Hello,

We rent laboratory equipment to universities and materials start-ups. Many of them ask for a benchtop electrospinning machine: one that draws polymer solution from needles by high voltage and winds the fibres on a fast drum, in a heated, exhausted chamber. We need about 100 a year. They change hands every few weeks, ride upright in vans (allow for 5 g knocks), and are often used by students on their own.

It should feed two solutions at once from ordinary 1 to 60 mL syringes, with Luer lock needles, at 0.1 to 100 mL/h. Thick solutions need a push of 150 N on each plunger. The drum should take a mat of 280 x 180 mm, run at a surface speed of 20 m/s or more, and have 1.2 N m for running up. We want at least 50 kV between needles and drum, and a gap that users can set from 60 to 150 mm. Chamber air should reach 45 °C in a 20 °C room.

With the door shut, it must stay within 800 mm wide, 700 deep and 850 high, leaving out the mains lead and exhaust hose. Some customers have shelves 1,100 mm above the bench, and the door must open fully under them. The mass limit is 80 kg. Power is 230 V through a standard detachable C13 lead, 1,200 W in steady running. The exhaust goes into a 100 mm hose.

Nobody may reach live high voltage or a turning drum, and IEC 61010-1 applies. After a request, the door should be free within 10 seconds. Expect vapour and splashes of ethanol, acetone and DMF.

Our workshop must be able to take out the electrics, the pumps and the drum with the machine standing on its feet.

Regards,
Equipment manager

**Design reasoning**

**What the brief turns into**

A 280 mm mat needs a drum at least 89 mm across. I take 100 mm, which gives 314 mm round, and a length of 210 mm. At 4,500 rpm the surface runs at π × 0.1 × 75 = 23.6 m/s. The hard part is that this fast drum sits at high voltage inside an earthed steel box, and that students open the box.

**Sharing the voltage between needles and drum**

One 50 kV supply on the needles, with an earthed drum, is simpler. But the walls then attract fibres as much as the drum does, and the whole 50 kV stands between the needles and their support. I use two modules instead, +30 kV on the needles and -30 kV on the drum. That gives 60 kV across the gap and only 30 kV to earth anywhere. Bare live metal comes closest to earthed steel at the screw in the drum's front support, about 50 mm from the edge of the door's window, a mean field of 30/50 = 0.6 kV/mm. Sharp edges can spark from about 0.5 kV/mm, so the screw needs an insulating cap, which isn't in the model yet.

**Where drum and pumps stand**

The drum's drive line is 427 mm long, from front support to motor. Laid across the chamber beside the 242 mm pump platform, with 50 mm of air at its live end, it would need about 720 mm inside. That fits in 800 mm, but the needles would then stand in front of the drum, in the way of the mat, or behind it, out of reach. So the drum lies front to rear on the left and both pumps stand on the right. Needles above the drum would drip on the mat. These come from the side, with their tips about 60 mm clear of the drum's edge in plan.

**A live drum on an earthed motor**

A belt would add a second shaft, so the motor drives straight through a plastic jaw coupling. The drum is a 3 mm aluminium tube with pressed caps. With the motor's rotor its inertia is about 0.0017 kg m², so it stores 0.5 × 0.0017 × 471² = about 190 J. A steel tube would raise that to about 430 J. The 200 W motor gives 0.42 N m continuously and 1.2 N m at peak, which would run the drum up in 0.0017 × 471/1.2 = 0.7 s if it lasted to full speed.

The rear shaft is acetal. Five sheds stretch the surface path from cap to bearing to 115 mm. At its cross-drilled 12 mm end, 1.2 N m makes about 5 MPa. At the front, a 6001 bearing runs on a fixed stainless axle. A sprung carbon brush inside the axle carries the voltage, because current through the bearing would pit it. Supports and base plate are acetal on a polypropylene plinth, with the plate's top 102 mm above the steel deck. Each cap has eight tapped holes for balancing screws.

Beams under the plinth's ribs should put the collector's rocking near 100 Hz, against 75 Hz at full speed. That is an estimate still to be tested.

**Pushing 150 N above the guides**

Each pump has a NEMA 17 stepper with a Tr8 x 2 screw, two 8 mm rods and 40 mm bronze bushes. A 60 mL syringe lies 50.5 mm above the screw, so 150 N tips the carriage with 7.6 N m. The bushes answer with 190 N at each end, and at a friction of 0.15 that adds 57 N. The screw therefore pushes 207 N and needs about 0.27 N m, at a friction of 0.26 in its dry thread. The motor gives 0.34 N m at the 1.2 A set.

Steppers of this size are usually rated for far less thrust than 207 N, so the screw hangs in a thrust ball bearing behind the end block. Its collar is set in the middle of the motor's axial play, usually about 0.08 mm. That leaves 0.04 mm each way. The loaded screw stretches by 207 × 190/(24 × 190,000) = 0.009 mm, and the heated bed outgrows it by 197 × 25 × 0.0000063 = 0.03 mm, so the motor's own bearings stay out of the thrust only if the collar sits within 0.01 mm of the middle. The motor's real play must be measured first.

A vee holds barrels 6 to 32 mm across. The pusher and the vee block are acetal. The liquid can carry the needle's voltage back to the syringe, and the vee block's earthed screws end about 5 mm from the barrel. At 16 microsteps a step there are 1,600 to a millimetre, so one moves 370/1,600 = 0.23 µL in a 30 mL syringe.

**Setting the gap by hand**

A motorised traverse would spread the mat better, but it brings rails and a motor close to 30 kV. I choose a gooseneck that holds 1.5 N m, with a tilting comb for up to six needles. Aimed at the drum's axis, the gap runs from about 49 to 180 mm. The last 60 mm of the neck is an acetal insulator, which keeps earthed steel about 100 mm from the electrode at full tilt. Its 11 mm body is bored to 8 mm, and 1.5 N m gives 1,500/94 = 16 MPa there.

**A door that waits**

A side-hung door would sweep its full 658 mm over the bench. Hung from the top, it reaches 392 mm ahead of the chamber's front. Two 150 N gas springs hold it. Fully open they give 300 N × 36.8 mm = 11.0 N m against 8.2 N m from the 5.1 kg door with its glass pane. Springs of 120 N would give only 8.8 N m. Shut, they want to lift it with at least 300 N × 28 mm = 8.4 N m. Two magnets hold 2 × 25 N × 0.44 m = 22 N m, but the gasket's push has yet to be measured and added.

A spring-locked guard lock frees the door 6 s after a request. The bleeders take 300 Mohm × 1.5 nF × ln(30,000/60) = 2.8 s to bring the high voltage below 60 V. A contactor drops resistors across the motor, so braking also works when the mains fails. By estimate the drum is under 100 rpm in 2.5 s.

**Heat and exhaust**

An 800 W PTC heater hangs under the intake fan, and the second roof fan blows into the 100 mm collar. The walls lose roughly 1.9 m² × 6 × 25 K = 285 W, which leaves heat for about 60 m³/h of fresh air. Heater, feed and high voltage start only while both fans report that they turn.

**Making a hundred a year**

This volume doesn't pay for moulds or press tools. The cabinet is DC01 sheet, mostly 1.5 mm, laser cut, bent, welded and powder coated. Cut edges that hands meet are broken by 0.3 mm. Most insulating and pump pieces are milled or turned from acetal and 6061, so their shapes keep to plain faces and few set-ups. Motors, bearings, fans, supplies, relays, lock, hinges, gas springs and the windows' cut glass are bought.

**Leads, assembly and service**

The electrics sit on one tray. It is 604 mm wide and its tallest unit ends at 174.5 mm, so it passes the 610 mm opening, whose top is at 212 mm. Most of its leads lie in slotted trunking, three looms are long enough to follow it out, and the high-voltage leads have their own clips. A sealed deck keeps vapour from the electrics.

The base is fitted first, then the deck with the collector, the platform with pumps and needle head, the hood with its door, the roof panel, and last the tray. The hatch has six screws and the tray two. Each pump lifts off after two screws, and the collector slides off its plinth after six, once the motor's leads are undone at the tray and the drum's high-voltage plug is pulled.

**Check against the brief**

The model below doesn't yet have the insulating cap for the screw in the drum's front support. It also lacks the insulating vee block screws, the strap and pouch for the ride, the standstill and voltage monitors, the vapour detector, and the solvent-proof touch panel and strip lens that these verdicts call for. All of them must be in it before it is released.

*Size:* met. It is 716 mm wide over the breaker lever, 634 deep over the hanging key and hatch screws, and 772 high. The open door reaches 971 mm.

*Mass:* met as a budget, 20 + 16 + 5 + 8 + 7 + 3 + 12 = 71 kg with the glass windows that the solvents call for, still to be weighed.

*Power:* to be tested. Heater 800 W, drum 240 W and the rest 140 W make 1,180 W, and the heater's tolerance alone can use up the 20 W left, so the controller must cap the heater's duty. Run-up briefly takes more. C13 lead and 100 mm hose fit.

*Drum:* mat size and 23.6 m/s are met, and so is 1.2 N m from standstill. At full speed that torque takes 1.2 × 471 = 565 W, which leaves 35 W of the supply for losses, so the motor's torque curve at 24 V must be checked. Evenness across 180 mm is to be tested, because there is no traverse and the needles span only 80 mm.

*Voltage and gap:* 60 kV and 49 to 180 mm meet the figures. They don't go together: from a point, air sparks at roughly 0.5 kV/mm, so 60 mm bears only about 30 kV. A voltage limit for each gap has to be worked out and tested. At the vee block's screws 30/5 = 6 kV/mm is twice what air bears, so these must become insulating before the syringes' mounts are tested at 30 kV.

*Feed:* two syringes of 1 to 60 mL are met. So is 100 mL/h, which takes about 27.8/17 = 1.6 mm/s in a 1 mL syringe, where the drive reaches 10 mm/s. The motor has the torque for 150 N, and each screw's thrust bearing takes the 207 N. The push over a long run is to be tested. So is smoothness at 0.1 mL/h, where a 30 mL syringe moves one microstep every 8 s; a smaller syringe helps. The drive is open loop and won't notice lost steps.

*45 °C and IEC 61010-1:* 45 °C is to be tested. The standard is missed at the door's release and at fire, as it asks for safety under any single fault; the rest of it is to be tested.

*5 g knocks:* to be tested, with the needle head off. Stem and needle head make 0.14 kg × 49 m/s² × 0.25 m = 1.7 N m, more than the 1.5 N m that the gooseneck holds. So the head comes off for every ride, once its feed tubes, plug and knob are undone, and travels in a padded pouch. Neck, stem and lead then make 49 × (0.13 × 0.12 + 0.05 × 0.25) = 1.4 N m, which leaves too little to spare, so the neck needs a strap for the ride. Strap and pouch are still missing from the model.

*Door:* free after 6 s, met with the timer alone. The release is timed and senses neither standstill nor voltage, so it is to be tested that nothing live or turning can be reached by then. No test covers a brake or bleeder that fails later, so the lock must also wait for a standstill monitor on the drum and, on each module's output, a voltage monitor that stays powered when the module is cut off. These need room on the tray, and the 10 s must be timed with them fitted. Without mains it stays locked, and the auxiliary release is reached through the roof opening.

*Solvents:* missed at the console. In the chamber they are met by the choice of materials, save that the powder coat, the fans' PBT and the adhesive of the cable clips and the door's gasket are still to be tested with acetone and DMF. Acetone attacks acrylic, ABS and PVC, and it swells FKM and fluorosilicone. So the windows are 5 mm laminated safety glass, and foil tape with butyl seals their edges, because solvents attack the interlayer. The foil is earthed, or it could charge up and spark. Glass adds 1.1 kg to the door and could break in the van, which is to be tested. The exhaust collar is steel. The climate probe has a stainless case and a PTFE filter, but its humidity reading may drift in solvent vapour. The deck's cable plugs are metal with EPDM seals and earthed through their sockets, the grommets and the door's foam gasket are EPDM, the bead round the deck is butyl, and the chamber's leads are jacketed in FEP. On the console, just below the door, the touch panel's case is still ABS and the light strip's lens acrylic, and splashes can reach both. The panel needs an aluminium front, and the lens must be polypropylene.

*Fire:* missed. A spill can ignite at a spark, as each side stores 0.5 × 1.5 nF × (30 kV)² = 0.7 J and acetone vapour needs about 1 mJ. A vapour detector low in the chamber must cut high voltage and heater well below the explosive limit and leave the fans running. A sensor for all three vapours, its place and its line into the safety circuit have to be worked out, and whether it is quick enough is to be tested.

*Service:* met for tray, pumps and drum. The plinth itself comes off only with the deck lifted.

design.py (build123d, millimetres) builds the pieces and their assembly, and ends with product, the parts list, where each made piece names the folder of its shop programs. Its other words: bodies: what moves as one, the first standing still; joins: how the copies of a body hold; joints: a tree, each at 0 in the pose drawn; stops: copies that meet at the end of a range; loops: pins that close a linkage; couples: gears, screws, belts and cables; cables: drawn only; order: each copy with the way it comes from, and how far; show: about six seconds of the product at work; yearly: how many are made in a year; spec: the ratings, loads, sizes and flows of such a product; drives: what moves each axis; tools: tool points with their payload; unit: two parts of one bought reducer or screw. Part 1 of 6:

FILE: design.py
"""Benchtop electrospinning machine: a drum collector, two syringe pumps and a needle head on a gooseneck, in a heated chamber."""

import math
from functools import cache

from build123d import *


UP, DOWN, FRONT, REAR, LEFT, RIGHT = (0, 0, 1), (0, 0, -1), (0, -1, 0), (0, 1, 0), (-1, 0, 0), (1, 0, 0)
STANDING = (Align.CENTER, Align.CENTER, Align.MIN)
HANGING = (Align.CENTER, Align.CENTER, Align.MAX)
BOTH = (-1, 1)
PITCH = {3: 0.5, 4: 0.7, 5: 0.8, 6: 1, 8: 1.25}  # ISO metric coarse
CLEAR = {3: 3.4, 4: 4.5, 5: 5.5, 6: 6.6, 8: 9}  # ISO 273 medium
COUNTERBORE = {3: 6, 4: 8, 5: 10, 6: 11}
CLINCH_HOLE = {3: 4.2, 4: 5.4, 5: 6.4}
BEARING_PRESS, PIN_PRESS, ROD_PRESS, GLUE_GAP = 0.015, 0.02, 0.03, 0.04  # interferences, and the play of a bonded seat
PLASTIC_PRESS = 0.1  # a seat of 30 in acetal is still tight when it is 30 K warmer
STOP_PIN = (3, 8)  # ISO 2338


def sin(angle):
    return math.sin(math.radians(angle))


def cos(angle):
    return math.cos(math.radians(angle))


def square(pitch):
    return [(a * pitch / 2, b * pitch / 2) for a in BOTH for b in BOTH]


# Cabinet
SHEET = 1.5  # also the inside radius of its bends
BEND = 2 * SHEET  # outside radius
EDGE_BREAK = 0.3  # brushed on the panels' cut edges before they are bent, welded and coated
WIDTH, DEPTH = 700, 510
HALF = WIDTH / 2
INSIDE = HALF - SHEET
FOOT_H, BASE_TOP, FLOOR, ROOF = 25, 242, 260, 720
BASE_FLOOR = FOOT_H + SHEET
LEAN, NOSE_Z = 33, 70
NOSE_Y = -(BASE_TOP - NOSE_Z) * sin(LEAN) / cos(LEAN)
CHIN_Y = NOSE_Y + NOSE_Z - FOOT_H
RIM = 22
BASE_OUTLINE = [(0, BASE_TOP), (NOSE_Y, NOSE_Z), (CHIN_Y, FOOT_H), (DEPTH, FOOT_H), (DEPTH, BASE_TOP)]
CONSOLE = Plane((0, 0, BASE_TOP), RIGHT, (0, -cos(LEAN), sin(LEAN)))
CHIN = Plane((0, NOSE_Y, NOSE_Z), RIGHT, (0, -1, -1))
RIGHT_WALL = Plane.YZ.offset(HALF)
FEET = [(a * 312, y) for a in BOTH for y in (-27, 462)]
PANEL_XY, PANEL_SIZE, PANEL_CUT, PANEL_DEEP = (177, -99), (270, 188), (258, 176), 32
PANEL_SCREW_X, PANEL_SCREW_Y = 115, 25
STOP_XY, KEY_XY, BUTTON_HOLE = (-30, -75), (-30, -150), 22.3  # IEC 60947-5-1, 22 mm
KEY_EYE, KEY_RING, KEY_PLAY = 35, 8, 1.3
STOP_TRAVEL = 4
STRIP_XY, STRIP_SIZE, STRIP_LAP, STRIP_T, STRIP_DEEP = (0, -34), (450, 18), 8, 3, 10
BREAKER_YZ, BREAKER_SIZE, BREAKER_DEEP, BREAKER_SCREW = (60, 153), (70, 52), 50, 20
INLET_YZ, INLET_CUT, INLET_SCREWS = (44, 76), (28, 48), 40  # IEC 60320 C14 with switch
LEDGE_T, LEDGE_X = 5, 307
HOOD_STUD_X, HOOD_STUD_Y, HOOD_FLANGE = 337, (130, 280, 425), 21
HOOD_STUDS = [(a * HOOD_STUD_X, y) for a in BOTH for y in HOOD_STUD_Y]
DECK_SCREW_X, DECK_SCREW_Y = 319, (90, 250, 410)
HATCH_Z, HATCH_SIZE, HATCH_OPENING, HATCH_SILL, HATCH_FAN_X = 131, (660, 204), (610, 176), 36, 170  # the loaded tray passes the opening
HATCH_SCREWS = [(a * x, z) for a in BOTH for x, z in ((318, 66), (318, 180), (110, 224))]
EARTH_XY = (322, 110)
DECK_BOND, LINK_BOND, HOOD_BOND, ROOF_BOND, RAIL_BOND, DOOR_BOND = (200, 430), (0, 490), (120, 473), (40, 390), (80, 88), (-40, 56)  # earth studs
STRAP_SAG, HATCH_BOW_Z, HATCH_BOW_W = 32, 55, 20  # the slack in the door's earth wire and in the hatch's two leads
FAN_PLUG, FAN_PLUG_ASIDE = (8, 6, 24), 11  # in the base fan's lead

CHAMFER, ROOF_R = 42, 25
HOOD_OUTLINE = [(DEPTH, BASE_TOP), (DEPTH, ROOF), (CHAMFER, ROOF), (0, ROOF - CHAMFER), (0, BASE_TOP)]
SIDE_WINDOW_YZ, SIDE_WINDOW, SIDE_WINDOW_R = (253, 481), (413, 306), 50
DOOR_WINDOW_Z, DOOR_WINDOW, DOOR_WINDOW_R = 478, (555, 322), 45
PANE_T, PANE_LAP = 5, 12
DOOR_W, DOOR_Z, DOOR_GAP, DOOR_OPEN = 658, 265, 1, 110
DOOR_FLANGE, DOOR_HEM, DOOR_GUSSET_T, DOOR_GUSSET_Z = 17.5, 10, 3, 640
DOOR_GUSSET_X = DOOR_W / 2 - BEND - DOOR_GUSSET_T
DOOR_RAIL_T, DOOR_RAIL_Y, DOOR_RAIL_LEG = 2, 66, 25
HINGE_X, HINGE_Y, HINGE_Z, HINGE_L, HINGE_D = 156, 72, ROOF + 3, 30, 8
HINGE_STUD_X, HINGE_STUD_Y, HINGE_LEAF = 8, 16, 2
HINGE_RAIL_T, HINGE_RAIL_Y, HINGE_RAIL_H = 3, (76.5, 106), 22
HINGE_STUDS = [a * HINGE_X + b * HINGE_STUD_X for a in BOTH for b in BOTH]
HANDLE_Z, HANDLE_L, HANDLE_POSTS, HANDLE_BAR, HANDLE_OUT = 292, 306, 192, 10, 33
JAMB_Y, JAMB_X, JAMB_Z, GASKET = 21.5, 325, (248, 598), (7, 6)
STRUT_X, WALL_PIN_YZ, DOOR_PIN_YZ, STRUT_EYE, STRUT_TUBE = 314, (28, 524), (40, 674), 6, 120  # the gas springs end over 60 from the drum
PIN_D, PIN_JOURNAL, PIN_GROOVE = 10, 6, 5  # groove for a DIN 6799 clip
ROOF_PANEL_Y, ROOF_PANEL, ROOF_OPENING = 299, (652, 332), (608, 288)
ROOF_SCREWS = [(x, ROOF_PANEL_Y + b * 156) for x in (-316, 0, 316) for b in BOTH]
EXHAUST_XY, INTAKE_XY, COLLAR_D, COLLAR_H = (-205, 283), (215, 303), 100, 50
FAN, FAN_T, FAN_PITCH, HEATER_T = 110, 25, 95, 26
FAN_BORE, SPACER, SPACER_T, SPACER_THREAD = FAN - 4, 114, 30, 10
GRILLE_RADII, GRILLE_SLOT, GRILLE_WEB = (19, 29, 39, 49), 6, 4
LAMP_XY, LAMP_L, PROBE_XY, PROBE_L = (0, 122), 400, (230, 473), 44
LAMP_STUDS = [(LAMP_XY[0] + a * (LAMP_L / 2 + 8), LAMP_XY[1]) for a in BOTH]
PROBE_STUDS = [(PROBE_XY[0] + a * (PROBE_L / 2 + 8), PROBE_XY[1]) for a in BOTH]
CLIP_BORE, CLIP_DROP, ROOF_LANE, ROOF_CLIPS, HOOD_LANE, HOOD_CLIPS = 10, 7, 420, (-20, 150, 280), 326, (230, 400)  # cable clips
LOOM_BORE, LOOM_DROP = 20, 12  # the larger clips
DUCT_X, DUCT_Y, DUCT_Z, DUCT_SLOT, REAR_LANE = 332, 488, (325, 660), 6, 500
DECK_X, DECK_EDGE, DECK_Y, SEAL = 309, 325.5, (8, 502), 3
BEAM_L, BEAM_W, BEAM_H = 2 * (DECK_X - BEND), 36, 30
LIP_Y, LIP_Z, LIP_T = JAMB_Y, 296, 3
CATCH_X, CATCH_Z = 200, 283
LATCH_X, LATCH_DEEP, LATCH_H, LATCH_SCREW_X, LATCH_MOUTH = (-82, 28), 30, 26, (-70, 21), (28, 11)  # the door's guard lock
BOLT_Y, BOLT_D, BOLT_L, BOLT_BITE, BOLT_STROKE = 38, 8, 24, 4.5, 6
STRIKER, STRIKER_END, STRIKER_FOOT, STRIKER_STUD_X = (14, 4), 49, (44, 14, 2), 15

# Collector; its pieces are drawn about the drum's middle plane
DRUM_X, DRUM_Z, DRUM_D, DRUM_Y, DRUM_L, DRUM_RECESS = -232, 442, 100, 60, 210, 6
RIM_R = 0.9  # the lips are rounded against corona
DRUM_BORE, CAP_D, CAP_T, CAP_HUB, FRONT_HUB, CAP_WEB, CAP_FIT, BALANCE_R = 94, 96, 8, 40, 20, 4, 0.1, 25
BALANCE_HOLES = [(BALANCE_R * cos(angle), BALANCE_R * sin(angle)) for angle in range(0, 360, 45)]  # M4
BEARING_D, BEARING_BORE, BEARING_W, BEARING_SHOULDER = 28, 12, 8, 24  # 6001
PRELOAD, PRELOAD_FREE, PRELOAD_COIL, PRELOAD_WIRE = 10, 15, 16, 1.4
SHAFT_D, SHAFT_PRESS, SHAFT_HUB_L, SHAFT_END, HUB_PIN_Z, CROSS_PIN_L = 16, 0.05, 28, 322, -18, 30
SHED_D, SHED_T, SHEDS, SHED_ROOM = 36, 2, 5, (42, 9)
PLINTH_W, PLINTH_Y, PLINTH_REAR, PLINTH_TOP, PLINTH_WALL, PLINTH_NOTCH = 104, 34, 490, 362, 4, 47
TOWER_Y, TOWER_TOP, TOWER_R = 351, 505, 35
VENT, VENT_PITCH, VENT_Z = (64, 6), 14, (300, 430)
PLATE_T, PLATE_REAR = 15, 410
PLATE_W = PLINTH_W - 2 * PLINTH_WALL - 1
RIB_Y, RIB_T, RIB_SCREW_X, RIB_THREAD = (88, 258, 330, 395), 20, 38, 21
RIB_H = PLINTH_TOP - PLATE_T - FLOOR
UPRIGHT_W, UPRIGHT_TOP, UPRIGHT_R, UPRIGHT_EDGE = 80, 483, 30, 3
FRONT_UPRIGHT_Y, FRONT_UPRIGHT_T, REAR_UPRIGHT_Y, REAR_UPRIGHT_T = 35, 20, 275, 22
UPRIGHT_SCREW_X, UPRIGHT_DOWEL_X, DOWEL_D, DOWEL_DEEP = 19, 32, 4, 7
AXLE_BOSS, AXLE_DEEP, AXLE_SHOULDER, AXLE_END, AXLE_THREAD, AXLE_SPIGOT, AXLE_SQUEEZE, AXLE_PIN_R = 30, 14, 59, 80, 12, 12.5, 0.1, 11
RETAINER_D, RETAINER_T, RETAINER_PCD = 50, 4, 40
BRUSH_D, BRUSH_L, BRUSH_COIL, BRUSH_WIRE, BRUSH_FOLLOW, AXLE_SCREW = 5, 20, 4.6, 0.4, 12, 10
BRUSH_Y = DRUM_Y + DRUM_RECESS + FRONT_HUB - CAP_WEB - BRUSH_L
BRUSH_SPRING = BRUSH_Y - FRONT_UPRIGHT_Y - AXLE_SCREW
HV_LEAD, HV_SOCKET, HV_WELL, HV_WELL_Y, HV_RECESS = 4.5, 4, 9, 50, (18, 7)  # for a 4 mm plug
MOTOR_PLATE_T, MOTOR_PLATE_TOP, MOTOR_OPENING, SCREW_SUNK = 15, 500, 50, 8
MOTOR_PILOT, MOTOR_PILOT_L, MOTOR_PITCH = 70, 3, 90 * cos(45)  # 80 mm flange, holes on a 90 mm circle
MOTOR_Y = TOWER_Y + MOTOR_PLATE_T
MOTOR_FLANGE, MOTOR_L, MOTOR_SHAFT = 80, 96, 34
GUSSET_X, GUSSET_SCREW_Z, GUSSET_DOWEL_Z = 40, 384, 369
GUSSET_T, GUSSET_L, GUSSET_H, GUSSET_FOOT, GUSSET_THREAD = 14, 42, 36, 32, 15
COUPLING_Y, COUPLING_L, COUPLING_D = 304, 44, 32
SET_SCREW_Y, SHAFT_FLAT, FLAT_L = 8, 5.5, 14  # from each end of the coupling
UPRIGHT_MIDDLES = (FRONT_UPRIGHT_Y + FRONT_UPRIGHT_T / 2, REAR_UPRIGHT_Y + REAR_UPRIGHT_T / 2, TOWER_Y + MOTOR_PLATE_T / 2)
REAR_BEARING_Y = REAR_UPRIGHT_Y + REAR_UPRIGHT_T - BEARING_W

# Platform and pumps; a pump's pieces are drawn from the middle of its lower front edge
PLATFORM_X, PLATFORM_W, PLATFORM_Y, PLATFORM_L, PLATFORM_H, PLATFORM_CHAMFER = 170, 242, 45, 447, 90, 12
PLATFORM_TOP = FLOOR + PLATFORM_H
PLATFORM_FOOT, PLATFORM_STUD_X, PLATFORM_STUD_Y = 16, PLATFORM_W / 2 + 8.5, (14, 385)
PLATFORM_STUDS = [(a * PLATFORM_STUD_X, y) for a in BOTH for y in PLATFORM_STUD_Y]
PUMP_X, PUMP_W, PUMP_L, PUMP_H, PUMP_EDGE = 75, 64, 235, 50, 2
PUSHER_Y = (145, 114)
COVER_L, WALL_T, END_Y = 40, 8, 193
CHANNEL_Y = COVER_L + WALL_T
BED_H, BED_FLOOR, BED_END = 15, 10, 4
SIDE_X, SIDE_TOP, SIDE_T, SLOT_W = 30, 47, 2, 30
SIDE_SCREW_X, SIDE_SCREW_Y, SIDE_FOOT_X = 19.5, (78, 163), 14.5
SCREW_Z, ROD_X, ROD_D, LEAD_D, LEAD, LEAD_L = 25, 17.5, 8, 8, 2, 206  # Tr8 x 2
ROD_L, BUSH_POCKET = 179, 19
STEPPER, STEPPER_L, STEPPER_PITCH, STEPPER_PILOT = 42.3, 38, 31, 22  # NEMA 17
COVER_POCKET, COVER_DEEP, COVER_SCREWS = 44, STEPPER_L + 0.5, [(a * 27, z) for a in BOTH for z in (24, 42)]
BED_SCREWS = [(a * 24, y) for a in BOTH for y in (COVER_L + 4.5, 214)]
PUMP_FEET, PUMP_FOOT_SUNK = [(-9, 62), (9, 184)], 4.5  # a key reaches them through the slot, between lead screw and rod
PUMP_WAYS, PUMP_WAY_D = (16, 120), 21  # for the motor's and the switches' leads
LIMIT_X, LIMIT_Y, LIMIT_EAR = 10, (49, 191), 20
GROOVE_W, GROOVE_DEEP, GROOVE_START = 4, 5, 8  # for the switches' leads
TAIL_D, TAIL_W = 16, 5  # bearing 688
THRUST_D, THRUST_T, THRUST_RING, THRUST_SUNK, SCREW_COLLAR = 16, 5, 1.5, 3, (16, 8)  # thrust bearing F8-16M behind the end block, and the collar that hangs the screw in it
BUSH_D, BUSH_L, NUT_BARREL, NUT_PCD, NUT_FLANGE = 12, 40, 10.2, 16, 3.5  # the bronze bushes and the screw's nut
CARRIAGE_W, CARRIAGE_L, CARRIAGE_Z, NECK_W, NECK_T, NECK_TOP = 54, 20, (15.5, 42), 26, 6, 65
CARRIAGE_AHEAD, CARRIAGE_TRAVEL = 6.5, (49, 171)  # of its front face: a plunger's head comes from 131.5 to 9.5 before the flange's seat
PUSHER_T, PUSHER_Z, PUSHER_NOTCH, PUSHER_WALL, PUSHER_KNOB_Z = 18, (53, 99), (66, 86, 3), 5.5, 77
PUSHER_SCREWS = [(-8, 60), (0, 56), (8, 60)]
FORK_T, FORK_W, FORK_TOP, FORK_SLOT, FORK_LAP, FORK_SCREW_X, FORK_SCREW_Z = 2, 54, 90, 29, 1, 22, 78
HEAD_POCKET, PAD_T, PAD_Z, PAD_SCREW, PAD_PIN, PAD_PINS = 36, 3, (54, 92), 16, (4, 12), [(a * 11, PUSHER_KNOB_Z) for a in BOTH]
VEE_Y, VEE_L, VEE_TOP, VEE_RIB, VEE_GROOVE = 198, 35, 82, (57, 76), 3
VEE_W, VEE_APEX, VEE_ANGLE, VEE_R, VEE_RECESS, VEE_RECESS_W, VEE_RECESS_Z = 33, 57, 30, 5.5, 5, 53, 52
VEE_SCREW_X, VEE_SCREW_Y, VEE_SCREW_Z = 14, 226, 42
DOVETAIL_W, DOVETAIL_H, DETENT_X, DETENT_Y, DETENT_L, DETENT_LIFT = 44, 4, 20, 222, 5, 0.6
BRIDGE_W, BRIDGE_TOP, BRIDGE_CHAMFER, BRIDGE_ARCH = 56, 96, 5, 91.5
BRIDGE_RELIEF, BRIDGE_SCREW, BRIDGE_SCREW_FREE, BRIDGE_STOP_Y = (50, 93), 35, 1, 9
CLIP_X, CLIP_Z, CLIP_T, CLIP_TOP = 22.5, 65, 3, 73
BARREL_D, BARREL_BORE, BARREL_L, NOZZLE_L, SYRINGE_FLANGE, PLUNGER_L, PLUNGER_HEAD, PLUNGER_RIBS = 24, 21.7, 120, 9, 2, 132, 26, 18  # 30 mL, ISO 7886-1
LUER_THREAD, LUER_PITCH, LUER_COLLAR, LUER_GRIP, LUER_SEAT, LUER_LOCK = 7.8, 2.5, 10, 3.5, 2, 5  # Luer lock, ISO 80369-7
SYRINGE_Z = VEE_APEX + BARREL_D / 2 / cos(VEE_ANGLE)

# Needle head; the comb's pieces are drawn about the pivot, with the needles along -x
GOOSE_Y, GOOSE_D, GOOSE_RISE, GOOSE_R, GOOSE_DIP, GOOSE_RUN, GOOSE_HINGE = 178, 12, 148, 80, 25, 61, 55
GOOSE_THREAD, GOOSE_COLLAR, GOOSE_CORE, GOOSE_TIP = 10, (7, 18), 11, 12  # M10 x 1 at the foot, M8 x 1 at the tip
INSULATOR_L, INSULATOR_TIP, INSULATOR_THREAD, INSULATOR_BORE, INSULATOR_RELIEF = 60, 22, GOOSE_TIP + 1.5, 5.5, (10.6, 2.5)
INSULATOR_TIP_D = 12  # M12 x 1, into the stem
WELD_NUT, WELD_NUT_PILOT = (17, 8), 12.5  # DIN 929, M10 x 1
STEM_L, STEM_D, STEM_WAIST, STEM_STEP, TONGUE_D, TONGUE_T, TONGUE = 68, 20, 19, 42, 16, 8, (-20, 18)
STEM_BORE, STEM_SLOT, STEM_SLOT_W, STEM_THREAD, PIVOT_HOLE, INSERT_D = 6, (24, 46), 7, 22, 5.1, 6
NEEDLE_DIP, NEEDLE_Z, NEEDLE_TIP, NEEDLE_D, HUB_NOSE, HUB_D = 30, 35, 43, 0.8, 4.5, 6
COMB_L, COMB_T, COMB_Z, COMB_PITCH, NOTCHES, THROAT, YOKE_W, YOKE_END, YOKE_SLOT = 104, 12, (21, 45), 16, 6, 4.2, 24, -11, 18
ELECTRODE_T, ELECTRODE_Z, EAR_T, EAR_L, EAR_Z, ELECTRODE_SCREW_Z = 8, (19, 38), 3, 14, (25, 35), 25
SOCKET_Y, SOCKET_DEEP = 32, 12
NOTCH_D, NOTCH_MOUTH, COMB_CORNER, ELECTRODE_GROOVE = 6.5, (9, 3), 3, 1.5
EYE_D = 5
EYE_Z = NEEDLE_Z + (NEEDLE_D - EYE_D) / 2
NOTCH_Y = [(k - (NOTCHES - 1) / 2) * COMB_PITCH for k in range(NOTCHES)]
GOOSE_END = Vector(-GOOSE_R - GOOSE_R * sin(GOOSE_DIP) - GOOSE_RUN * cos(GOOSE_DIP), 0, GOOSE_RISE + GOOSE_R * cos(GOOSE_DIP) - GOOSE_RUN * sin(GOOSE_DIP))
GOOSE_WAY = Vector(-cos(GOOSE_DIP), 0, -sin(GOOSE_DIP))
GOOSE_FOOT = Vector(PLATFORM_X, GOOSE_Y, PLATFORM_TOP)
LOCK_NUT_T = 6
PIVOT = GOOSE_FOOT + GOOSE_END + GOOSE_WAY * (LOCK_NUT_T + STEM_L)

# Electrics, on a tray that slides out of the base's hatch
RUNNER_X, RUNNER_W, RUNNER_Y, RUNNER_TOP, RUNNER_NUT_Y = 290, 24, (0, 502), BASE_FLOOR + 12, (42, 466)
TRAY_T, TRAY_Z, TRAY_X, TRAY_EDGE, TRAY_Y = 2, 54, 278, 302, (-2, 478)
TRAY_GUIDES, TRAY_SCREWS = ([(a * RUNNER_X, y) for a in BOTH] for y in RUNNER_NUT_Y)
GUIDE_D, GUIDE_L, GUIDE_SLOT, GUIDE_MOUTH = 7, 2.5, 7.5, 11  # M5 shoulder screws, to the sizes of DIN 923
HV_XY, HV_SIZE, HV_HOLES, HV_PORT = ((-160, 140), (-160, 245)), (190, 90, 65), [(a * 101, b * 30) for a in BOTH for b in BOTH], 70
SUPPLY_XY, SUPPLY_SIZE, SUPPLY_HOLES = (155, 412), (225, 124, 41), [(a * 75, b * 25) for a in BOTH for b in BOTH]
DRIVER_XY, DRIVER_SIZE, DRIVER_HOLES = (-195, 420), (106, 76, 34), [(-59, 0), (59, 0)]
SSR_XY, SSR_HOLES = (-50, 425), [(-24, 0), (24, 0)]
FILTER_XY, FILTER_HOLES = (207, 60), [(-33, 0), (33, 0)]
RAIL_XY, RAIL_L, RAIL_HOLES = (122, 232), 290, [(-138, 0), (138, 0)]  # EN 60715, 35 x 7.5
CONTROL_X, BRAKE_X, RELAY_X, TIMER_X, CONTACTOR_X, TERMINALS_X = 12.5, 60, 100, 125, 163, 221
RESISTOR_XY, RESISTOR_SIZE, RESISTOR_HOLES = ((-4, 420), (22, 420)), (16, 50, 16), [(0, -31), (0, 31)]
BOARD_XY, BOARD_SIZE, BOARD_T, BOARD_UP = (65, 54), (200, 100), 1.6, 10
BOARD_HOLES = [(x, b * 45) for x in (-95, 0, 95) for b in BOTH]
BOARD_PLUGS = {"supply": (-80, 43), "drive supply": (-61, 43), "pump supply": (-43, 43), "reset": (-28, 43), "exhaust": (-14, 43),
               "intake": (16, 43), "heater": (29, 43), "lamp": (40, 43), "strip": (51, 43), "base fan": (62, 43), "probe": (78, 43),
               "plus": (-79, -43), "minus": (-56, -43), "drum": (-32, -43), "panel": (-15, -43), "limits 1": (20, -43), "limits 2": (44, -43), "lock": (72, -43), "pump 1": (93, -18), "pump 2": (93, 18)}
TRUNK_W, TRUNK_H, TRUNK_WALL, TRUNK_SLOT, TRUNK_PITCH, LINK_W, DECK_TRUNK_H = 40, 100, 1.5, 8, 12.5, 25, 40  # slotted trunking
FRONT_TRUNK, REAR_TRUNK, LINK_TRUNK, DECK_TRUNK = (9.5 * TRUNK_PITCH, 138), (1.5 * TRUNK_PITCH, 326), (-3 * TRUNK_PITCH, RAIL_XY[1]), (-1.5 * TRUNK_PITCH, 467)
FRONT_SLOTS, REAR_SLOTS, LINK_SLOTS, DECK_SLOTS = 22, 38, 11, 40
LOOM_X, CONSOLE_LOOM_Y, CONSOLE_LOOM_Z, MAINS_LOOM_Z, HV_RUN_Z, PUMP_CLIP_Y = 283, 45, 215, 182, 202, 330
FEED_THROUGHS = [(PLATFORM_X, GOOSE_Y), (DRUM_X, HV_WELL_Y)]
DECK_WAYS = [(x, 430) for x in (DRUM_X - 18, 100, 225, DRUM_X + 18)]
DECK_WAY_D, PLATFORM_WAY_D, GROMMET_BORE, FEED_D = 20, 16, 7.5, 16  # the holes pass a lead with its plug, 13.6 across
DECK_SOCKETS = {"door": (-155, 56), "probe": (-120, 435), "lamp": (-90, 435), "intake": (-60, 435), "exhaust": (-30, 435), "heater": (0, 435)}  # M12, IEC 61076-2


def at(way, *points, x=None):
    """Places at these points, with z along way."""
    return [Location(Plane(origin=p, x_dir=x, z_dir=way)) for p in points]


def shifted(origin, points):
    return [(origin[0] + x, origin[1] + y) for x, y in points]


def folded(plane, corners, wall=SHEET, radii=None):
    """The section of a bent sheet. The metal lies to the left of the corners; a bend's inside radius is one wall, or as radii says."""
    points = [Vector(*c) for c in corners]
    ways = [(b - a).normalized() for a, b in zip(points, points[1:])]
    lefts = [Vector(-w.Y, w.X) for w in ways]
    inner = [p + (a + b) * (wall / (1 + a.dot(b))) for p, a, b in zip(points, lefts[:1] + lefts, lefts + lefts[-1:])]
    with BuildSketch(plane) as section:
        Polygon(*points, *inner[::-1], align=None)
        for k in range(1, len(points) - 1):
            radius, outward = (radii or {}).get(k, wall), ways[k - 1].cross(ways[k]).Z > 0
            fillet(section.vertices().sort_by_distance(points[k])[0], radius + wall * outward)
            fillet(section.vertices().sort_by_distance(inner[k])[0], radius + wall * (not outward))
    return section.sketch


def drilled(diameter, depth, way, *points):
    """Holes that open toward way."""
    with Locations(*at(way, *points)):
        Cylinder(diameter / 2, depth, align=HANGING, mode=Mode.SUBTRACT)


def tapped(size, depth, way, *points):
    """Blind threads, with the tap drill three pitches deeper."""
    drilled(size, depth, way, *points)
    drilled(size - PITCH[size], depth + 3 * PITCH[size], way, *points)


def counterbored(size, sunk, depth, way, *points):
    drilled(CLEAR[size], depth, way, *points)
    drilled(COUNTERBORE[size], sunk, way, *points)


def countersunk(size, depth, way, *points):
    """For ISO 10642."""
    drilled(CLEAR[size], depth, way, *points)
    with Locations(*at(way, *points)):
        Cone(size / 2, 1.12 * size, 0.62 * size, align=HANGING, mode=Mode.SUBTRACT)


def block(xs, ys, zs, mode=Mode.ADD):
    with Locations((sum(xs) / 2, sum(ys) / 2, sum(zs) / 2)):
        Box(abs(xs[1] - xs[0]), abs(ys[1] - ys[0]), abs(zs[1] - zs[0]), mode=mode)


def disc(diameter, z0, z1, mode=Mode.ADD):
    with Locations((0, 0, z0)):
        Cylinder(diameter / 2, z1 - z0, align=STANDING, mode=mode)


def across(size):
    return -size / 2, size / 2


def rims(part, diameter, *heights):
    """The circular edges of that diameter at these heights."""
    return [e for e in part.edges().filter_by(GeomType.CIRCLE) if abs(2 * e.radius - diameter) < 0.005 and any(abs(e.arc_center.Z - z) < 0.005 for z in heights)]


def break_edges(panel, size, open_to_hand=lambda middle: True):
    """Breaks the cut edges of a panel. Round holes stay square, for their clinch parts and screw heads."""
    if size:
        normals = {}
        for face in panel.faces():
            for edge in face.edges():
                normals.setdefault(edge, []).append(face.normal_at(edge @ 0.5))
        cut = [edge for edge, pair in normals.items() if abs(pair[0].dot(pair[-1])) < 0.1 and edge.length > BEND and not edge.is_closed]
        chamfer([edge for edge in cut if open_to_hand(edge @ 0.5)], size)


def grille(plane):
    """Rings of slots over a fan, and its four screw holes."""
    with BuildSketch(plane) as slots:
        for radius in GRILLE_RADII:
            spare = math.degrees((GRILLE_SLOT + GRILLE_WEB) / 2 / radius)
            for quarter in range(45, 360, 90):
                SlotArc(Edge.make_circle(radius, start_angle=quarter + spare, end_angle=quarter + 90 - spare), GRILLE_SLOT)
        with Locations(*square(FAN_PITCH)):
            Circle(CLEAR[4] / 2)
    return slots.sketch


# ---------------------------------------------------------------- base

def make_base_shell():
    with BuildPart() as shell:
        extrude(folded(Plane.YZ, [(RIM, BASE_TOP), *BASE_OUTLINE, (DEPTH - RIM, BASE_TOP)]), INSIDE, both=True)
        with BuildSketch(CONSOLE):
            with Locations(PANEL_XY):
                RectangleRounded(*PANEL_CUT, 2)
            with Locations(STOP_XY, KEY_XY):
                Circle(BUTTON_HOLE / 2)
        extrude(amount=-SHEET, mode=Mode.SUBTRACT)
        with BuildSketch(CHIN):
            with Locations(STRIP_XY):
                RectangleRounded(*STRIP_SIZE, 1)
        extrude(amount=-SHEET, mode=Mode.SUBTRACT)
        with BuildSketch(Plane.XZ.offset(-DEPTH)):  # service opening
            with Locations((0, HATCH_SILL)):
                RectangleRounded(*HATCH_OPENING, 3, align=(Align.CENTER, Align.MIN))
            with Locations(*HATCH_SCREWS):
                Circle(CLINCH_HOLE[4] / 2)
        extrude(amount=SHEET, mode=Mode.SUBTRACT)
        drilled(CLEAR[8], SHEET, UP, *[(x, y, BASE_FLOOR) for x, y in FEET])
        drilled(5, SHEET, UP, (*EARTH_XY, BASE_FLOOR))
    return shell.part


def make_left_base_side(edge_break=EDGE_BREAK):
    with BuildPart() as side:
        with BuildSketch(Plane.YZ) as outline:
            Polygon(*BASE_OUTLINE, align=None)
            fillet(outline.vertices(), BEND)
        extrude(amount=SHEET)
        break_edges(side, edge_break, lambda p: p.X < SHEET / 2)
    return side.part


def make_right_base_side(edge_break=EDGE_BREAK):
    with BuildPart() as side:
        add(make_left_base_side(edge_break=0))
        with BuildSketch(Plane.YZ):
            with Locations(BREAKER_YZ):
                RectangleRounded(BREAKER_SIZE[0] + 0.6, BREAKER_SIZE[1] + 0.6, 1)
            with Locations(INLET_YZ):
                RectangleRounded(*INLET_CUT, 2)
                with GridLocations(INLET_SCREWS, 0, 2, 1):
                    Circle(CLEAR[3] / 2)
        extrude(amount=SHEET, mode=Mode.SUBTRACT)
        break_edges(side, edge_break, lambda p: p.X > SHEET / 2)
    return side.part


def ledge(hand):
    """The strip along the top of a side that carries the deck and the hood, seam welded to the side and both rims"""
    with BuildPart() as strip:
        block((hand * LEDGE_X, hand * INSIDE), (RIM, DEPTH - RIM), (-LEDGE_T, 0))
        drilled(5, LEDGE_T, UP, *[(hand * DECK_SCREW_X, y, 0) for y in DECK_SCREW_Y])
        drilled(5, LEDGE_T, UP, *[(hand * HOOD_STUD_X, y, 0) for y in HOOD_STUD_Y])  # its studs stand up and locate the hood
    return strip.part


def make_left_ledge():
    return ledge(-1)


def make_right_ledge():
    return ledge(1)


def make_breaker_bracket():
    half, deep = BREAKER_SIZE[0] / 2 + 5, BREAKER_DEEP + SHEET
    with BuildPart() as bracket:
        extrude(folded(Plane.XZ, [(-half - 12, -BEND), (-half, -BEND), (-half, -deep), (half, -deep), (half, -BEND), (half + 12, -BEND)]), 16, both=True)
        drilled(CLEAR[4], SHEET, DOWN, *[(a * BREAKER_SCREW, 0, -deep) for a in BOTH])
    return bracket.part


def make_panel_clamp():  # holds the touch panel against the console
    web, back = PANEL_CUT[0] / 2 + 4, -PANEL_DEEP - SHEET
    with BuildPart() as clamp:
        extrude(folded(Plane.XZ, [(PANEL_SCREW_X - 9, back), (web, back), (web, -BEND), (web + 12, -BEND)]), PANEL_SCREW_Y + 12, both=True)
        drilled(CLEAR[4], SHEET, DOWN, *[(PANEL_SCREW_X, b * PANEL_SCREW_Y, back) for b in BOTH])
    return clamp.part


def make_strip_lens():
    with BuildPart() as lens:
        with BuildSketch():
            RectangleRounded(STRIP_SIZE[0] - 0.4, STRIP_SIZE[1] - 0.4, 1)
        extrude(amount=-STRIP_T)
    return lens.part


def make_hatch(edge_break=EDGE_BREAK):
    with BuildPart() as hatch:
        with BuildSketch():
            RectangleRounded(*HATCH_SIZE, 6)
            with Locations(*[(x, HATCH_Z - z) for x, z in HATCH_SCREWS]):
                Circle(CLEAR[4] / 2, mode=Mode.SUBTRACT)
            Circle(2, mode=Mode.SUBTRACT)  # earth stud
            with Locations((-HATCH_FAN_X, 0)), GridLocations(12, 56, 12, 2):
                SlotOverall(48, 5, rotation=90, mode=Mode.SUBTRACT)
        extrude(amount=SHEET)
        extrude(grille(Plane((HATCH_FAN_X, 0, 0))), SHEET, dir=UP, mode=Mode.SUBTRACT)
        break_edges(hatch, edge_break)
    return hatch.part


def trunk_holes(slots):
    end = (slots / 2 - 2) * TRUNK_PITCH
    return [(-end, 0), (0, 0), (end, 0)]


TRAY_M4 = [*shifted(HV_XY[0], HV_HOLES), *shifted(HV_XY[1], HV_HOLES), *shifted(DRIVER_XY, DRIVER_HOLES), *shifted(FILTER_XY, FILTER_HOLES), *shifted(SSR_XY, SSR_HOLES),
           *shifted(RESISTOR_XY[0], RESISTOR_HOLES), *shifted(RESISTOR_XY[1], RESISTOR_HOLES), *shifted(FRONT_TRUNK, trunk_holes(FRONT_SLOTS)), *shifted(REAR_TRUNK, trunk_holes(REAR_SLOTS)),
           *shifted(LINK_TRUNK, [hole[::-1] for hole in trunk_holes(LINK_SLOTS)]), *shifted(RAIL_XY, RAIL_HOLES)]
TRAY_M3 = shifted(BOARD_XY, BOARD_HOLES)
TRUNK_STUDS = shifted(DECK_TRUNK, trunk_holes(DECK_SLOTS))


def make_tray_runner():  # stitch welded to the floor; the tray slides on it, over the hatch's sill
    half, high = RUNNER_W / 2, RUNNER_TOP - BASE_FLOOR
    with BuildPart() as runner:
        extrude(folded(Plane.XZ.offset(-RUNNER_Y[0]), [(half, -high), (half, 0), (-half, 0), (-half, -high)]), RUNNER_Y[1] - RUNNER_Y[0], dir=REAR)
        drilled(CLINCH_HOLE[5], SHEET, UP, *[(0, y, 0) for y in RUNNER_NUT_Y])
    return runner.part


def make_tray():  # its forks slide under two shoulder screws, and two screws just inside the hatch hold it
    half = [(TRAY_EDGE, RUNNER_TOP + TRAY_T), (TRAY_X, RUNNER_TOP + TRAY_T), (TRAY_X, TRAY_Z)]
    edge, slot, mouth = TRAY_Y[0] - RUNNER_NUT_Y[0], GUIDE_SLOT / 2, GUIDE_MOUTH / 2
    with BuildPart() as tray:
        extrude(folded(Plane.XZ.offset(-TRAY_Y[0]), [*half, *[(-x, z) for x, z in half[::-1]]], TRAY_T), TRAY_Y[1] - TRAY_Y[0], dir=REAR)
        with BuildSketch(Plane.XY.offset(RUNNER_TOP)), Locations(*TRAY_GUIDES):
            Circle(slot)
            Polygon((slot, 0), (-slot, 0), (-slot, edge / 2), (-mouth, edge), (mouth, edge), (slot, edge / 2), align=None)
        extrude(amount=TRAY_T, mode=Mode.SUBTRACT)
        drilled(CLEAR[5], TRAY_T, DOWN, *[(x, y, RUNNER_TOP) for x, y in TRAY_SCREWS])
        drilled(CLEAR[4], TRAY_T, UP, *[(x, y, TRAY_Z) for x, y in shifted(SUPPLY_XY, SUPPLY_HOLES)])
        drilled(CLINCH_HOLE[4], TRAY_T, UP, *[(x, y, TRAY_Z) for x, y in TRAY_M4])
        drilled(CLINCH_HOLE[3], TRAY_T, UP, *[(x, y, TRAY_Z) for x, y in TRAY_M3])
    return tray.part


def make_control_board():
    with BuildPart() as board:
        with BuildSketch():
            Rectangle(*BOARD_SIZE)
            with Locations(*BOARD_HOLES):
                Circle(1.6, mode=Mode.SUBTRACT)
        extrude(amount=BOARD_T)
    return board.part


RIB_SCREWS = [(a * RIB_SCREW_X, y) for y in RIB_Y for a in BOTH]
PLATE_SCREWS = RIB_SCREWS[:-2]  # under the motor the plate only rests on its rib
RIB_FEET = shifted((DRUM_X, 0), RIB_SCREWS)
PLATFORM_FEET = shifted((PLATFORM_X, PLATFORM_Y), PLATFORM_STUDS)


def make_deck():
    half = [(DECK_EDGE, BASE_TOP + SHEET), (DECK_X, BASE_TOP + SHEET), (DECK_X, FLOOR)]
    with BuildPart() as deck:
        extrude(folded(Plane.XZ.offset(-DECK_Y[0]), [*half, *[(-x, z) for x, z in half[::-1]]]), DECK_Y[1] - DECK_Y[0], dir=REAR)
        drilled(CLEAR[6], SHEET, DOWN, *[(a * DECK_SCREW_X, y, BASE_TOP) for a in BOTH for y in DECK_SCREW_Y])
        drilled(CLEAR[6], SHEET, UP, *[(x, y, FLOOR) for x, y in RIB_FEET])
        drilled(DECK_WAY_D, SHEET, UP, *[(x, y, FLOOR) for x, y in DECK_WAYS])
        drilled(FEED_D + 0.4, SHEET, UP, *[(x, y, FLOOR) for x, y in FEED_THROUGHS])
        drilled(12.4, SHEET, UP, *[(x, y, FLOOR) for x, y in DECK_SOCKETS.values()])
        drilled(4, SHEET, UP, *[(x, y, FLOOR) for x, y in (DECK_BOND, LINK_BOND, *PLATFORM_FEET, *TRUNK_STUDS)])
    return deck.part


def make_deck_end():  # seam welded into each end of the deck, it stands on the base's rim and shuts the chamber off from the electrics
    with BuildPart() as end:
        with BuildSketch(Plane.XZ) as outline:
            Rectangle(2 * (DECK_X - SHEET), FLOOR - SHEET - BASE_TOP, align=(Align.CENTER, Align.MIN))
            fillet(outline.vertices().group_by(Axis.Y)[-1], SHEET)
        extrude(amount=-SHEET)
    return end.part


def make_deck_beam():  # one under each rib of the plinth: the collector rocks on the deck at about 100 Hz, above the drum's 75
    half = BEAM_W / 2
    with BuildPart() as beam:
        extrude(folded(Plane.YZ, [(half, -BEAM_H), (half, 0), (-half, 0), (-half, -BEAM_H)]), BEAM_L / 2, both=True)
        drilled(CLEAR[6], SHEET, UP, *[(DRUM_X + a * RIB_SCREW_X, 0, 0) for a in BOTH])
    return beam.part


# ---------------------------------------------------------------- hood and door

ROOF_STUDS = [*LAMP_STUDS, *PROBE_STUDS]
RAIL_STUDS, DOOR_STUDS = ([(x, HINGE_Y + b * HINGE_STUD_Y) for x in HINGE_STUDS] for b in (1, -1))
STRIKER_STUDS = [(a * STRIKER_STUD_X, CATCH_Z) for a in BOTH]
MITRE = SHEET * sin(45 / 2) / cos(45 / 2)
DOOR_FOLDS = [(CHAMFER + MITRE, ROOF - SHEET), (SHEET, ROOF - CHAMFER - MITRE)]  # on its inside


def hinge_notches():
    for a in BOTH:
        block((a * HINGE_X - HINGE_L / 2 - 1, a * HINGE_X + HINGE_L / 2 + 1), (HINGE_Y - HINGE_D / 2 - 1, HINGE_Y + HINGE_D / 2 + 0.2), (ROOF - SHEET, ROOF), Mode.SUBTRACT)


def make_hood_shell(edge_break=EDGE_BREAK):
    with BuildPart() as shell:
        extrude(folded(Plane.YZ, HOOD_OUTLINE, radii={1: ROOF_R - SHEET}), INSIDE, both=True)
        block(across(DOOR_W + 2 * DOOR_GAP), (0, HINGE_Y + DOOR_GAP / 2), (BASE_TOP, ROOF), Mode.SUBTRACT)
        hinge_notches()
        with BuildSketch(Plane.XY.offset(ROOF)):
            with Locations((0, ROOF_PANEL_Y)):
                RectangleRounded(*ROOF_OPENING, 10)
            with Locations(*ROOF_SCREWS):
                Circle(CLINCH_HOLE[4] / 2)
            with Locations(*ROOF_STUDS, HOOD_BOND):
                Circle(2)
        extrude(amount=-SHEET, mode=Mode.SUBTRACT)
        break_edges(shell, edge_break, lambda p: abs(p.X) < INSIDE - SHEET)  # the seams to the sides stay square
    return shell.part


def make_hinge_rail():  # an angle under the roof that takes the door and its springs
    (front, rear), top = HINGE_RAIL_Y, ROOF - SHEET
    with BuildPart() as rail:
        extrude(folded(Plane.YZ, [(rear, top - HINGE_RAIL_H), (rear, top), (front, top)], HINGE_RAIL_T), INSIDE, both=True)
        drilled(4, HINGE_RAIL_T, UP, *[(x, y, top) for x, y in (*RAIL_STUDS, RAIL_BOND)])
    return rail.part


def make_sill(edge_break=EDGE_BREAK):  # welded between the hood's posts and ground flush
    with BuildPart() as sill:
        Box(DOOR_W + 2 * DOOR_GAP, SHEET, DOOR_Z - DOOR_GAP - BASE_TOP, align=(Align.CENTER, Align.MIN, Align.MIN))
        break_edges(sill, edge_break, lambda p: abs(p.X) < DOOR_W / 2)
    return sill.part


def make_catch_rail():  # an angle behind the sill for the door's magnets and its lock
    low = DOOR_Z - DOOR_GAP - LIP_T
    with BuildPart() as rail:
        extrude(folded(Plane.YZ, [(SHEET, low), (LIP_Y + LIP_T, low), (LIP_Y + LIP_T, LIP_Z)], LIP_T), JAMB_X, both=True)
        drilled(CLEAR[4], LIP_T, FRONT, *[(a * CATCH_X, LIP_Y, CATCH_Z) for a in BOTH])
        drilled(4, LIP_T, FRONT, *[(x, LIP_Y, CATCH_Z) for x in LATCH_SCREW_X])
        with BuildSketch(Plane.XZ.offset(-LIP_Y)), Locations((0, CATCH_Z)):
            RectangleRounded(*LATCH_MOUTH, 1.5)
        extrude(amount=-LIP_T, mode=Mode.SUBTRACT)
    return rail.part


def make_right_hood_side(edge_break=EDGE_BREAK):
    with BuildPart() as side:
        with BuildSketch(RIGHT_WALL) as outline:
            Polygon(*[(y, max(z, BASE_TOP + BEND)) for y, z in HOOD_OUTLINE], align=None)
            fillet(outline.vertices().sort_by_distance((DEPTH, ROOF, 0))[0], ROOF_R)
            fillet([outline.vertices().sort_by_distance((*corner, 0))[0] for corner in HOOD_OUTLINE[2:4]], BEND)
            with Locations(SIDE_WINDOW_YZ):
                RectangleRounded(*SIDE_WINDOW, SIDE_WINDOW_R, mode=Mode.SUBTRACT)
        extrude(amount=-SHEET)
        extrude(folded(Plane.XZ.offset(-2), [(HALF - HOOD_FLANGE, BASE_TOP), (HALF, BASE_TOP), (HALF, BASE_TOP + 10)]), DEPTH - 4, dir=REAR)
        drilled(CLEAR[6], SHEET, DOWN, *[(HOOD_STUD_X, y, BASE_TOP) for y in HOOD_STUD_Y])  # its nuts are worked from the chamber
        break_edges(side, edge_break, lambda p: abs(p.X - INSIDE) > SHEET / 2)  # shell and pane lie on the inner face
    return side.part


def make_left_hood_side(edge_break=EDGE_BREAK):
    with BuildPart() as side:
        add(make_right_hood_side(edge_break))
        mirror(about=Plane.YZ, mode=Mode.REPLACE)
    return side.part


def make_jamb():  # the door's gasket lies on it
    with BuildPart() as jamb:
        extrude(folded(Plane.XY, [(0, 2), (0, JAMB_Y + SHEET), (JAMB_X - INSIDE, JAMB_Y + SHEET)]), (JAMB_Z[1] - JAMB_Z[0]) / 2, both=True)
    return jamb.part


def make_cable_duct():  # covers the roof's cables in the corner; they are laid in through the slot at the rear wall
    with BuildPart() as duct:
        extrude(folded(Plane.XY, [(DUCT_X, DEPTH - SHEET - DUCT_SLOT), (DUCT_X, DUCT_Y), (INSIDE, DUCT_Y)]), DUCT_Z[1] - DUCT_Z[0], dir=UP)
    return duct.part

def make_roof_panel(edge_break=EDGE_BREAK):
    with BuildPart() as panel:
        with BuildSketch():
            with Locations((0, ROOF_PANEL_Y)):
                RectangleRounded(*ROOF_PANEL, 3)
            with Locations(*ROOF_SCREWS):
                Circle(CLEAR[4] / 2, mode=Mode.SUBTRACT)
            with Locations(ROOF_BOND):
                Circle(2, mode=Mode.SUBTRACT)
        extrude(amount=SHEET)
        for x, y in (EXHAUST_XY, INTAKE_XY):
            extrude(grille(Plane((x, y, 0))), SHEET, dir=UP, mode=Mode.SUBTRACT)
        break_edges(panel, edge_break)
    return panel.part


def make_fan_guard():
    with BuildPart() as guard:
        with BuildSketch():
            RectangleRounded(FAN + 2, FAN + 2, 6)
        extrude(amount=SHEET)
        extrude(grille(Plane.XY), SHEET, dir=UP, mode=Mode.SUBTRACT)
    return guard.part


def make_heater_spacer():  # keeps the fan off the heater and lets its air reach every channel; each has its own screws, so no metal joins them
    with BuildPart() as spacer:
        with BuildSketch():
            RectangleRounded(SPACER, SPACER, 6)
            Circle(FAN_BORE / 2, mode=Mode.SUBTRACT)
        extrude(amount=-SPACER_T)
        tapped(4, SPACER_THREAD, UP, *[(x, y, 0) for x, y in square(FAN_PITCH)])
        tapped(4, SPACER_THREAD, DOWN, *[(x, y, -SPACER_T) for x, y in square(FAN_PITCH)])
    return spacer.part


def make_door(edge_break=EDGE_BREAK):
    edge, top = DOOR_W / 2, ROOF - CHAMFER - 6
    with BuildPart() as door:
        extrude(folded(Plane.YZ, [(HINGE_Y - DOOR_GAP / 2, ROOF), *HOOD_OUTLINE[2:4], (0, top + SHEET)]), edge, both=True)
        extrude(folded(Plane.YZ, [(0, top + SHEET), (0, DOOR_Z), (DOOR_HEM, DOOR_Z)]), edge - BEND, both=True)
        extrude(folded(Plane.XY.offset(DOOR_Z + BEND), [(-edge, DOOR_FLANGE), (-edge, 0), (edge, 0), (edge, DOOR_FLANGE)]), top - DOOR_Z - BEND, dir=UP)
        for a in BOTH:
            block((a * (edge - BEND - 1), a * edge), (0, SHEET), (top, top + SHEET), Mode.SUBTRACT)  # bend relief
        hinge_notches()
        with BuildSketch(Plane.XZ):
            with Locations((0, DOOR_WINDOW_Z)):
                RectangleRounded(*DOOR_WINDOW, DOOR_WINDOW_R)
            with Locations((0, HANDLE_Z)), GridLocations(HANDLE_POSTS, 0, 2, 1):
                Circle(CLEAR[4] / 2)
        extrude(amount=-SHEET, mode=Mode.SUBTRACT)
        drilled(4, SHEET, FRONT, *[(x, 0, z) for x, z in STRIKER_STUDS])  # behind the handle
        break_edges(door, edge_break, lambda p: p.Z > DOOR_Z + 2 * BEND or abs(p.X) < edge - 2 * BEND)  # not in the corners between hem and flanges
    return door.part


def make_door_rail():  # under the door's top, from gusset to gusset: it leads the gas springs' push to the hinges
    y, z = DOOR_FOLDS[0]
    with BuildPart() as rail:
        extrude(folded(Plane.YZ, [(DOOR_RAIL_Y, z), (y, z), (y - DOOR_RAIL_LEG * cos(45), z - DOOR_RAIL_LEG * sin(45))], DOOR_RAIL_T), DOOR_GUSSET_X, both=True)
        drilled(4, DOOR_RAIL_T, UP, *[(*xy, z) for xy in (*DOOR_STUDS, DOOR_BOND)])
    return rail.part


def make_door_gusset():  # ties the door's face to its top, and carries a gas spring's pin
    y, z = DOOR_PIN_YZ
    with BuildPart() as gusset:
        with BuildSketch(Plane.YZ) as outline:
            Polygon((DOOR_RAIL_Y, ROOF - SHEET), *DOOR_FOLDS, (SHEET, DOOR_GUSSET_Z), (y + 8, z - 14), (DOOR_RAIL_Y, ROOF - 20), align=None)
            fillet(outline.vertices(), 2)
            with Locations(DOOR_PIN_YZ):
                Circle(PIN_JOURNAL / 2 + 0.1, mode=Mode.SUBTRACT)
        extrude(amount=DOOR_GUSSET_T / 2, both=True)
    return gusset.part


def pane(window, radius):
    with BuildPart() as sheet:
        with BuildSketch():
            RectangleRounded(window[0] + 2 * PANE_LAP, window[1] + 2 * PANE_LAP, radius + PANE_LAP)
        extrude(amount=PANE_T)
    return sheet.part


def make_door_pane():
    return pane(DOOR_WINDOW, DOOR_WINDOW_R)


def make_side_pane():
    return pane(SIDE_WINDOW, SIDE_WINDOW_R)


WALL_PIN_L = INSIDE - STRUT_X - STRUT_EYE / 2 - 0.3
DOOR_PIN_L = WALL_PIN_L - INSIDE + DOOR_GUSSET_X
PIN_CLIP, PIN_GROOVE_W, PIN_END, PIN_SPIGOT = STRUT_EYE + 0.6, 0.8, 3, 1


def strut_pin(length, spigot=0):
    """A gas spring's pin, welded on at z = 0"""
    with BuildPart() as pin:
        disc(PIN_D, 0, length)
        disc(PIN_JOURNAL, -spigot, length + PIN_CLIP + PIN_END)
        chamfer(rims(pin, PIN_JOURNAL, length + PIN_CLIP + PIN_END), 0.5)
        disc(PIN_D, length + PIN_CLIP, length + PIN_CLIP + PIN_GROOVE_W, Mode.SUBTRACT)
        disc(PIN_GROOVE, length + PIN_CLIP, length + PIN_CLIP + PIN_GROOVE_W)
    return pin.part


def make_wall_pin():
    return strut_pin(WALL_PIN_L)


def make_door_pin():
    return strut_pin(DOOR_PIN_L, PIN_SPIGOT)


# ---------------------------------------------------------------- collector

def make_plinth_skirt():
    half = PLINTH_W / 2
    with BuildPart() as skirt:
        extrude(folded(Plane.XY.offset(FLOOR), [(-half, PLINTH_REAR), (-half, PLINTH_Y), (half, PLINTH_Y), (half, PLINTH_REAR)], PLINTH_WALL), TOWER_TOP - FLOOR, dir=UP)
        with BuildSketch(Plane.YZ) as side:
            Polygon((0, FLOOR), (PLINTH_REAR, FLOOR), (PLINTH_REAR, TOWER_TOP), (TOWER_Y, TOWER_TOP), (TOWER_Y, PLINTH_TOP), (PLINTH_NOTCH, PLINTH_TOP),
                    (PLINTH_NOTCH, PLINTH_TOP - PLATE_T), (0, PLINTH_TOP - PLATE_T), align=None)
            fillet(side.vertices().sort_by_distance((PLINTH_REAR, TOWER_TOP, 0))[0], TOWER_R)
            fillet(side.vertices().sort_by_distance((PLINTH_NOTCH, PLINTH_TOP, 0))[0], 4)
        extrude(amount=PLINTH_W, both=True, mode=Mode.INTERSECT)
    return skirt.part


def make_plinth_back():
    with BuildPart() as back:
        extrude(folded(Plane.YZ, [(PLINTH_REAR, FLOOR), (PLINTH_REAR, TOWER_TOP), (TOWER_Y, TOWER_TOP)], PLINTH_WALL, {1: TOWER_R - PLINTH_WALL}), PLINTH_W / 2 - PLINTH_WALL, both=True)
        with BuildSketch(Plane.XZ.offset(-PLINTH_REAR)):  # cooling air for the motor
            with Locations(*[(0, z) for z in VENT_Z]), GridLocations(0, VENT_PITCH, 1, 4):
                SlotOverall(*VENT)
        extrude(amount=PLINTH_WALL, mode=Mode.SUBTRACT)
    return back.part


def make_plinth_rib():
    with BuildPart() as rib:
        Box(PLINTH_W - 2 * PLINTH_WALL, RIB_T, RIB_H, align=STANDING)
        tapped(6, RIB_THREAD, UP, *[(a * RIB_SCREW_X, 0, RIB_H) for a in BOTH])
        tapped(6, RIB_THREAD, DOWN, *[(a * RIB_SCREW_X, 0, 0) for a in BOTH])
    return rib.part


UPRIGHT_SCREWS = [(a * UPRIGHT_SCREW_X, y) for y in UPRIGHT_MIDDLES for a in BOTH]
UPRIGHT_DOWELS = [(a * UPRIGHT_DOWEL_X, y) for y in UPRIGHT_MIDDLES for a in BOTH]
GUSSET_SCREWS = [(a * GUSSET_X, MOTOR_Y + GUSSET_FOOT) for a in BOTH]


def make_collector_plate():
    with BuildPart() as plate:
        with BuildSketch() as outline:
            with Locations((0, PLINTH_Y)):
                Rectangle(PLATE_W, PLATE_REAR - PLINTH_Y, align=(Align.CENTER, Align.MIN))
            fillet(outline.vertices().group_by(Axis.Y)[0], PLINTH_WALL)
        extrude(amount=-PLATE_T)
        counterbored(6, SCREW_SUNK, PLATE_T, UP, *[(x, y, 0) for x, y in PLATE_SCREWS])
        counterbored(6, SCREW_SUNK, PLATE_T, DOWN, *[(x, y, -PLATE_T) for x, y in UPRIGHT_SCREWS])
        counterbored(5, SCREW_SUNK, PLATE_T, DOWN, *[(x, y, -PLATE_T) for x, y in GUSSET_SCREWS])
        drilled(DOWEL_D, PLATE_T, UP, *[(x, y, 0) for x, y in UPRIGHT_DOWELS])
        drilled(HV_WELL, PLATE_T, UP, (0, HV_WELL_Y, 0))
        with BuildSketch(Plane.XY.offset(-PLATE_T)):  # the lead lies in here while the plate slides under the tower
            with Locations((0, HV_WELL_Y + HV_RECESS[0] / 2)):
                SlotCenterToCenter(HV_RECESS[0], HV_WELL + 2, rotation=90)
        extrude(amount=HV_RECESS[1], mode=Mode.SUBTRACT)
    return plate.part


def foot_holes(thickness):
    """Two screws and two spring pins in the bottom of an upright"""
    tapped(6, 16, DOWN, *[(a * UPRIGHT_SCREW_X, thickness / 2, 0) for a in BOTH])
    drilled(DOWEL_D, DOWEL_DEEP, DOWN, *[(a * UPRIGHT_DOWEL_X, thickness / 2, 0) for a in BOTH])


AXIS_H, WELL_DEEP = DRUM_Z - PLINTH_TOP, FRONT_UPRIGHT_Y + FRONT_UPRIGHT_T - HV_WELL_Y + HV_WELL / 2


def upright(thickness):
    with BuildPart() as post:
        with BuildSketch(Plane.XZ) as outline:
            Rectangle(UPRIGHT_W, UPRIGHT_TOP - PLINTH_TOP, align=(Align.CENTER, Align.MIN))
            fillet(outline.vertices().group_by(Axis.Y)[-1], UPRIGHT_R)
        extrude(amount=-thickness)
        fillet(post.faces().sort_by(Axis.Y)[0].edges().filter_by(lambda e: e.center().Z > 1), UPRIGHT_EDGE)
        foot_holes(thickness)
    return post.part


def make_front_upright():
    with BuildPart() as post:
        add(upright(FRONT_UPRIGHT_T))
        drilled(AXLE_SPIGOT, FRONT_UPRIGHT_T, REAR, (0, FRONT_UPRIGHT_T, AXIS_H))
        drilled(AXLE_BOSS, AXLE_DEEP, REAR, (0, FRONT_UPRIGHT_T, AXIS_H))
        drilled(STOP_PIN[0] + 0.1, STOP_PIN[1] / 2, REAR, (0, FRONT_UPRIGHT_T - AXLE_DEEP, AXIS_H + AXLE_PIN_R))  # for the pin that clocks the axle
        block(across(HV_WELL), (FRONT_UPRIGHT_T - WELL_DEEP, FRONT_UPRIGHT_T), (0, AXIS_H), Mode.SUBTRACT)  # an open groove for the plug and its lead
    return post.part


RETAINER_SCREWS = [(RETAINER_PCD / 2 * cos(angle), RETAINER_PCD / 2 * sin(angle)) for angle in (90, 210, 330)]


def make_rear_upright():
    with BuildPart() as post:
        add(upright(REAR_UPRIGHT_T))
        drilled(BEARING_SHOULDER, REAR_UPRIGHT_T, REAR, (0, REAR_UPRIGHT_T, AXIS_H))
        drilled(BEARING_D - PLASTIC_PRESS, BEARING_W, REAR, (0, REAR_UPRIGHT_T, AXIS_H))  # 6001 seat
        drilled(*SHED_ROOM, FRONT, (0, 0, AXIS_H))  # round the shaft's sheds
        tapped(3, 8, REAR, *[(x, REAR_UPRIGHT_T, AXIS_H + z) for x, z in RETAINER_SCREWS])
    return post.part


def make_bearing_retainer():
    with BuildPart() as ring:
        with BuildSketch():
            Circle(RETAINER_D / 2)
            Circle(BEARING_SHOULDER / 2, mode=Mode.SUBTRACT)
            with Locations(*RETAINER_SCREWS):
                Circle(CLEAR[3] / 2, mode=Mode.SUBTRACT)
        extrude(amount=RETAINER_T)
    return ring.part


PLUGGED = [*shifted((0, DRUM_Z), square(MOTOR_PITCH)), *[(a * GUSSET_X, GUSSET_SCREW_Z) for a in BOTH]]
